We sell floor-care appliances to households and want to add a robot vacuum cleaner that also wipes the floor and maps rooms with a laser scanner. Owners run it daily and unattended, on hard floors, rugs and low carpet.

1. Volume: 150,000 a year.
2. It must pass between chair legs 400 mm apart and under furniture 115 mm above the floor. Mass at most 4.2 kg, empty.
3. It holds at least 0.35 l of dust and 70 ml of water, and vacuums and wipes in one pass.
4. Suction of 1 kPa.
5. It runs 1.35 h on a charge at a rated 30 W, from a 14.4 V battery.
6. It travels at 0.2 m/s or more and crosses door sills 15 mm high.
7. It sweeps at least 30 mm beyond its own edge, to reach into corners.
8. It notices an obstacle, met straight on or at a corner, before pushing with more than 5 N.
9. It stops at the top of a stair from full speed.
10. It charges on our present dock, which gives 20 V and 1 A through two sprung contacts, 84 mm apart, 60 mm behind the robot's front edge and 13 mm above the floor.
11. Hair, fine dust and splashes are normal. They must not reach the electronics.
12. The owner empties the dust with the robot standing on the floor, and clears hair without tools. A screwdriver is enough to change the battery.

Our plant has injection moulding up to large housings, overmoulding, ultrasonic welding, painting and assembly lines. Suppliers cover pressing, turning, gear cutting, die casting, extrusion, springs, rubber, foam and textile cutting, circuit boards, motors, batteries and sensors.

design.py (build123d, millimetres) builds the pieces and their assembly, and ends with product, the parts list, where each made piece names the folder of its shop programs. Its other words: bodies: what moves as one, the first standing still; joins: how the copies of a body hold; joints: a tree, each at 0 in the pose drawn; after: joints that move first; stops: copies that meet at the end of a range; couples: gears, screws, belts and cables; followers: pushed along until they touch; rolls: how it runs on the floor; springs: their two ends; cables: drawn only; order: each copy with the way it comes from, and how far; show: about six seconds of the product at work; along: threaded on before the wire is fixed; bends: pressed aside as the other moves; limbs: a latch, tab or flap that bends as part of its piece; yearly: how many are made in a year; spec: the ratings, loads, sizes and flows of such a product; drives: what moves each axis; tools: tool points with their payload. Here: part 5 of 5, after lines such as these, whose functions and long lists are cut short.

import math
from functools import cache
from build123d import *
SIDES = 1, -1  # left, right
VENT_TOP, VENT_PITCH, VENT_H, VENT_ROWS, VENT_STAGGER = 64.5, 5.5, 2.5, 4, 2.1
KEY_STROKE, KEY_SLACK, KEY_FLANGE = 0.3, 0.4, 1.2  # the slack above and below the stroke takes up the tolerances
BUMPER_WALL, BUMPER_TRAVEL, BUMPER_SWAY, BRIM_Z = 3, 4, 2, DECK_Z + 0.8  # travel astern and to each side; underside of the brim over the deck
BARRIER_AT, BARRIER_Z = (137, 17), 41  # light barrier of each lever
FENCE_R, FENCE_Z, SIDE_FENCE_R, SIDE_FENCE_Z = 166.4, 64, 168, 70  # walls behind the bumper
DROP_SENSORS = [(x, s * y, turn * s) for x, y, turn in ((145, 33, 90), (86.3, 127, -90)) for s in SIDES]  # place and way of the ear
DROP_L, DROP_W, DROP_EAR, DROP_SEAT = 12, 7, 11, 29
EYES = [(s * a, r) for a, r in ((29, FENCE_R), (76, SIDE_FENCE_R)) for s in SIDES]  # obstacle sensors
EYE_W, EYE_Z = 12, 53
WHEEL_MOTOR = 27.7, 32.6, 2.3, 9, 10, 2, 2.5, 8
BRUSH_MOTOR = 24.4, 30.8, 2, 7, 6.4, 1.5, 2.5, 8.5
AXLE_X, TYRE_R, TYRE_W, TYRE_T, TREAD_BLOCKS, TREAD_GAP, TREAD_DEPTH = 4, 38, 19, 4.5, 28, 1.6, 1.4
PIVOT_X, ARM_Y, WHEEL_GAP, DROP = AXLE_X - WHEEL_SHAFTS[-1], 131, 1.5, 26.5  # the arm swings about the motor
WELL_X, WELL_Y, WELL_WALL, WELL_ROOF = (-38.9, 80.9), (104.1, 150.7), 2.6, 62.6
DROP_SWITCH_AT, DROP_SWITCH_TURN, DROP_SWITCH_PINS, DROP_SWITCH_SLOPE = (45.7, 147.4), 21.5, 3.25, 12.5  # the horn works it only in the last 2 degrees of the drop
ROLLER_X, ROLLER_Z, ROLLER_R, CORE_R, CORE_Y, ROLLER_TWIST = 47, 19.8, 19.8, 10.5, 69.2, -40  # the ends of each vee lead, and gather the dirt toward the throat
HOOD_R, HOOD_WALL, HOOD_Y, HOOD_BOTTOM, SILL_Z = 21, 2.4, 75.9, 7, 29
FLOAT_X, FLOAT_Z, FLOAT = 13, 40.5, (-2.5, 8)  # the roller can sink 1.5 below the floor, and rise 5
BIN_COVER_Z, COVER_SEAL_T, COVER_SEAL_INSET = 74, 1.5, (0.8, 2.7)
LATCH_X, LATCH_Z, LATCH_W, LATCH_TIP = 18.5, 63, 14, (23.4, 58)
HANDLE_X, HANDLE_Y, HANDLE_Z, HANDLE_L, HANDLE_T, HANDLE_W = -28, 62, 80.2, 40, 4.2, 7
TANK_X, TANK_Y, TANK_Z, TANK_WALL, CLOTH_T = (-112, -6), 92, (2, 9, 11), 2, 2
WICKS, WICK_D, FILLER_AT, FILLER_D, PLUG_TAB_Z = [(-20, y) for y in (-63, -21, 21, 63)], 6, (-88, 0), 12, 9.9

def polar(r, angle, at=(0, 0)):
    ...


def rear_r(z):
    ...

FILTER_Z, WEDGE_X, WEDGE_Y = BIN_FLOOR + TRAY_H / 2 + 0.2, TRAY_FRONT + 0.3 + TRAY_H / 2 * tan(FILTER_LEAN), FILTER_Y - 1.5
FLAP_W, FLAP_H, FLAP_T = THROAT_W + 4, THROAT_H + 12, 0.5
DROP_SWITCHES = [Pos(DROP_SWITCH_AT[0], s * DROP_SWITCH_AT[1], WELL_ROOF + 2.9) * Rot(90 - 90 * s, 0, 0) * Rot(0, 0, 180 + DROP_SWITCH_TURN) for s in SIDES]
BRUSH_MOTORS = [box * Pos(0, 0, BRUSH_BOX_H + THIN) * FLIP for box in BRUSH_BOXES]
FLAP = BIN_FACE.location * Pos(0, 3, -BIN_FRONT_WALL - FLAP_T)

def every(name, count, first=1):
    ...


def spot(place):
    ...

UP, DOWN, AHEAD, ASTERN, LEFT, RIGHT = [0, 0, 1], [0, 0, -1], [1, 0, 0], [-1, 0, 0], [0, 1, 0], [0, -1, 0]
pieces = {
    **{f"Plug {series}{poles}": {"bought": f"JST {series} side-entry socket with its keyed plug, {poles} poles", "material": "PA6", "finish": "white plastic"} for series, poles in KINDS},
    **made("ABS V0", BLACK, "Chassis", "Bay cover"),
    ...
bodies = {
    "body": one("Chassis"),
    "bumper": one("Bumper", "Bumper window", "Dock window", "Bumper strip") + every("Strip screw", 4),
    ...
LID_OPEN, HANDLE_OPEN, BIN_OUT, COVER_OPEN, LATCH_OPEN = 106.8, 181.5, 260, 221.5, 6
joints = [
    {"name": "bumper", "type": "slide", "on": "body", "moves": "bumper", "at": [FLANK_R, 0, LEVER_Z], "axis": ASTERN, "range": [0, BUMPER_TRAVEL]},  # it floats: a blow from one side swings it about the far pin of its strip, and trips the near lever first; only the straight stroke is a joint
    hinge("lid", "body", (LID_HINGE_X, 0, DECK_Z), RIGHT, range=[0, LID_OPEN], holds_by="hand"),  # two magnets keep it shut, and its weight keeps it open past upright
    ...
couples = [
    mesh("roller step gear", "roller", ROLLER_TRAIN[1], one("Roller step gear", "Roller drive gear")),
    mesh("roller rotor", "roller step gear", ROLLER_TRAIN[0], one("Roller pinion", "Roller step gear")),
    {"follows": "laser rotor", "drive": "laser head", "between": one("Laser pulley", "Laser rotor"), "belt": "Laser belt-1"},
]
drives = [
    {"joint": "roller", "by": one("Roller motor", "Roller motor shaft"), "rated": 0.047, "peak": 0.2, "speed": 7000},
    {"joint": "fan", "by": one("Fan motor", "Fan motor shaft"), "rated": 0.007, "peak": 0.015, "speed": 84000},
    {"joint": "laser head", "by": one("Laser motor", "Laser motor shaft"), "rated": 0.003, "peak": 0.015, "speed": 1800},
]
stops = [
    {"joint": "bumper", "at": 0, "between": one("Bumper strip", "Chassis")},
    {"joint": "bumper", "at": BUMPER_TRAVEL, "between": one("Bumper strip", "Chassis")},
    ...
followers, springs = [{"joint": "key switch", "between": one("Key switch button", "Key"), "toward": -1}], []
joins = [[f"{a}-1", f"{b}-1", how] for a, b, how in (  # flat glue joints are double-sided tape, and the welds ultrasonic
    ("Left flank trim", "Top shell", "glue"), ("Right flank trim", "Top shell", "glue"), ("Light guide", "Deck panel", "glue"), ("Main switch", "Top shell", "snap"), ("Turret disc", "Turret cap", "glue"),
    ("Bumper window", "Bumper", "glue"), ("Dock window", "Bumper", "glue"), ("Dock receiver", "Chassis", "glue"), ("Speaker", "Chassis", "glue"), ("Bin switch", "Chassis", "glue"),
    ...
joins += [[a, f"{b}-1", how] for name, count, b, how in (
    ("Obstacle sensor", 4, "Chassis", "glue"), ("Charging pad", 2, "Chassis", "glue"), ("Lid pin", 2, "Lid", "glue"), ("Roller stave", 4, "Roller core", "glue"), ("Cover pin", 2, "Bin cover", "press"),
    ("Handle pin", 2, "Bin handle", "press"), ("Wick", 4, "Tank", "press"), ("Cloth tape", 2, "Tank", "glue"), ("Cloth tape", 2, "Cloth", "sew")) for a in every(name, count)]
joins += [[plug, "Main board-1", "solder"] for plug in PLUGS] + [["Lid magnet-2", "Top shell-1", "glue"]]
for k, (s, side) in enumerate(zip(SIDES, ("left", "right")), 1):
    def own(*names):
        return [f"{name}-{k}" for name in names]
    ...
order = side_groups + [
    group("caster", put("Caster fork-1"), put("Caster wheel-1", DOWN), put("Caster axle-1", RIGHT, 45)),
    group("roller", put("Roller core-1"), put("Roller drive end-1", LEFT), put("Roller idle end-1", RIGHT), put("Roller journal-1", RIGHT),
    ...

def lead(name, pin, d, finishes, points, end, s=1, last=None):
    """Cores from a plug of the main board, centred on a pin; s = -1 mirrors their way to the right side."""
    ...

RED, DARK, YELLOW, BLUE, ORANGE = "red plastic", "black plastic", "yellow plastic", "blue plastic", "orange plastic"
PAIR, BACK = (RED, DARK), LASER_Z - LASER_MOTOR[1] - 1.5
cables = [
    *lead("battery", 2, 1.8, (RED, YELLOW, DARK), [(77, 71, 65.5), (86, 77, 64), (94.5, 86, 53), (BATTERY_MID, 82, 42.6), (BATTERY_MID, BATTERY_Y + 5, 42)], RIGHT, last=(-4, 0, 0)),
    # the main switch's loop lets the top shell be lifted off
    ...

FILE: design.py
for s, side in zip(SIDES, ("left", "right")):
    terminals = [tuple(spot(BRUSH_MOTORS[0] * Pos(0, way * BRUSH_MOTOR[0] / 3, -BRUSH_MOTOR[1] - 1.5))) for way in SIDES]
    encoder = ARM_Y - WHEEL_MOTOR[1] - 2.7
    cables += [
        *lead(f"{side} wheel", 1.5, 1.2, PAIR, [(85, 80, 63), (78, 95, 60), (66, 96, 58), (PIVOT_X + 3, encoder + 1.1, TYRE_R + 12, f"{side} suspension")], DOWN, s, (1.6, 0, 0)),
        *lead(f"{side} wheel", 4, 2.2, [ORANGE], [(89, 84, 63), (82, 99, 62), (66, 99, 61), (54, 96.5, 56), (PIVOT_X - 10, encoder, TYRE_R + 5, f"{side} suspension")], DOWN, s),
        *lead(f"{side} wheel", 6.5, 0.9, (DARK, BLUE), [(94, 90, 66), (87, 120, 67), (70, 138, 68), (55, 148, 71), (*spot(DROP_SWITCHES[0] * Pos(-2.5, -3.5))[:2], WELL_ROOF + 3.5)], (-0.35, 0.2, -0.9), s, (*polar(3.6, DROP_SWITCH_TURN), 0)),
        *lead(f"{side} wheel", 8, 1.9, [YELLOW], [(97, 90, 64), (91, 118, 60), (86.5, 128, 48), (DROP_SENSORS[2][0], DROP_SENSORS[2][1] + 2, DROP_SEAT + 5)], DOWN, s),
        *lead(f"{side} wheel", 9, 1.9, [DARK], [(100, 90, 67), (93, 122, 69), (74, 143, 68), (52, 154, 72), (*polar(SIDE_FENCE_R - 2.5, EYES[2][0]), EYE_Z + 9)], DOWN, s),
        *lead(f"{side} brush", 1, 1.2, [RED], [(129, 63, 66), (126, 70, 69), terminals[0]], (-0.9, 0.45, 0), s),
        *lead(f"{side} brush", 2, 1.2, [DARK], [(133, 63, 66), (134, 74, 68.5), terminals[1]], (-0.9, 0.45, 0), s),
        *lead(f"{side} front", 1.5, 1.7, [DARK], [(147, 44, 66), (146, 68, 72), (*polar(FENCE_R - 2.5, EYES[0][0]), EYE_Z + 9)], DOWN, s),
        *lead(f"{side} front", 3, 1.7, [YELLOW], [(146.5, 33.5, 54), (DROP_SENSORS[0][0], DROP_SENSORS[0][1] - 2, DROP_SEAT + 5)], DOWN, s),
        *lead(f"{side} front", 4.5, 1.25, [BLUE], [(148.5, 25.5, 62), (146, 17.5, 56.5), (BARRIER_AT[0] + 8, BARRIER_AT[1], BARRIER_Z + 9)], DOWN, s),
    ]


def cleaning(roll, turns):
    return {"roll": roll, "roller": 900 * turns, "left brush": -360 * turns, "right brush": 360 * turns, "laser head": 540 * turns, "fan": 1800 * turns}

product = {
    "name": "Robot vacuum and mop with laser turret",
    "yearly": 150000,
    "pieces": pieces, "bodies": bodies, "joins": joins, "joints": joints, "stops": stops, "couples": couples, "followers": followers, "springs": springs, "drives": drives, "cables": cables, "order": order,
    "limbs": [{"name": "inlet flap", "of": "Inlet flap-1", "box": [[-FLAP_W, -FLAP_H, -1], [FLAP_W, FLAP_H / 2 - 6, 1]], "at": spot(FLAP * Pos(0, FLAP_H / 2 - 6)), "axis": LEFT, "range": [0, 60]},
              {"name": "bin latch", "of": "Bin cover-1", "box": [[LATCH_X - 2, -LATCH_W, 50], [LATCH_TIP[0] + 2, LATCH_W, BIN_COVER_Z - 0.1]], "at": [LATCH_X + 2, 0, BIN_COVER_Z - 0.1], "axis": RIGHT, "range": [0, LATCH_OPEN], "after": {"lid": LID_OPEN, "bin": BIN_OUT}}],
    "bends": [["Throat seal-1", "Throat-1"], ["Fan gasket-1", "Bin-1"], ["Cover seal-1", "Bin cover-1"]] + [[tuft, f"Tyre-{k // 2 + 1}"] for k, tuft in enumerate(every("Bristle tuft", 4))],
    "rolls": {"along": AHEAD, "wheels": [["left wheel", "Tyre-1"], ["right wheel", "Tyre-2"], ["caster wheel", "Caster wheel-1"]]},
    "tools": [{"on": "Bin-1", "at": [HANDLE_X, 0, FILTER_Z], "payload_kg": 0.3}],
    "show": [
        {"move": {"key": KEY_STROKE}, "seconds": 0.2}, {"move": {"key": 0}, "seconds": 0.2},
        {"move": {**cleaning(40, 0.25), "caster swivel": 180}, "seconds": 0.4, "steady": True},
        {"move": cleaning(400, 2), "seconds": 1.9, "steady": True},
        {"move": {**cleaning(404, 2.25), "bumper": BUMPER_TRAVEL, "roller float": FLOAT[1] / 2}, "seconds": 0.3, "steady": True},
        {"move": {**cleaning(150, 3.5), "bumper": 0, "roller float": 0, "caster swivel": 360}, "seconds": 1.4, "steady": True},
        {"move": {"lid": LID_OPEN}, "seconds": 0.7}, {"move": {"bin handle": 90}, "seconds": 0.4}, {"move": {"bin": 70}, "seconds": 0.8},
    ],
    "spec": {"size": [354, 354, 102], "grams": 3700, "volts": 14.4, "watts": 30, "run_hours": 1.35,
             "flows": [{"of": "air", "bar": 0.01, "in": [ROLLER_X - 14, 0, HOOD_BOTTOM + 1], "out": [1.5 - rear_r(VENT_TOP), 0, VENT_TOP]},
                       {"of": "water", "bar": 0, "in": [*FILLER_AT, TANK_Z[1] - 4.4], "out": [*WICKS[0], CLOTH_T + 4.5]}]},
}
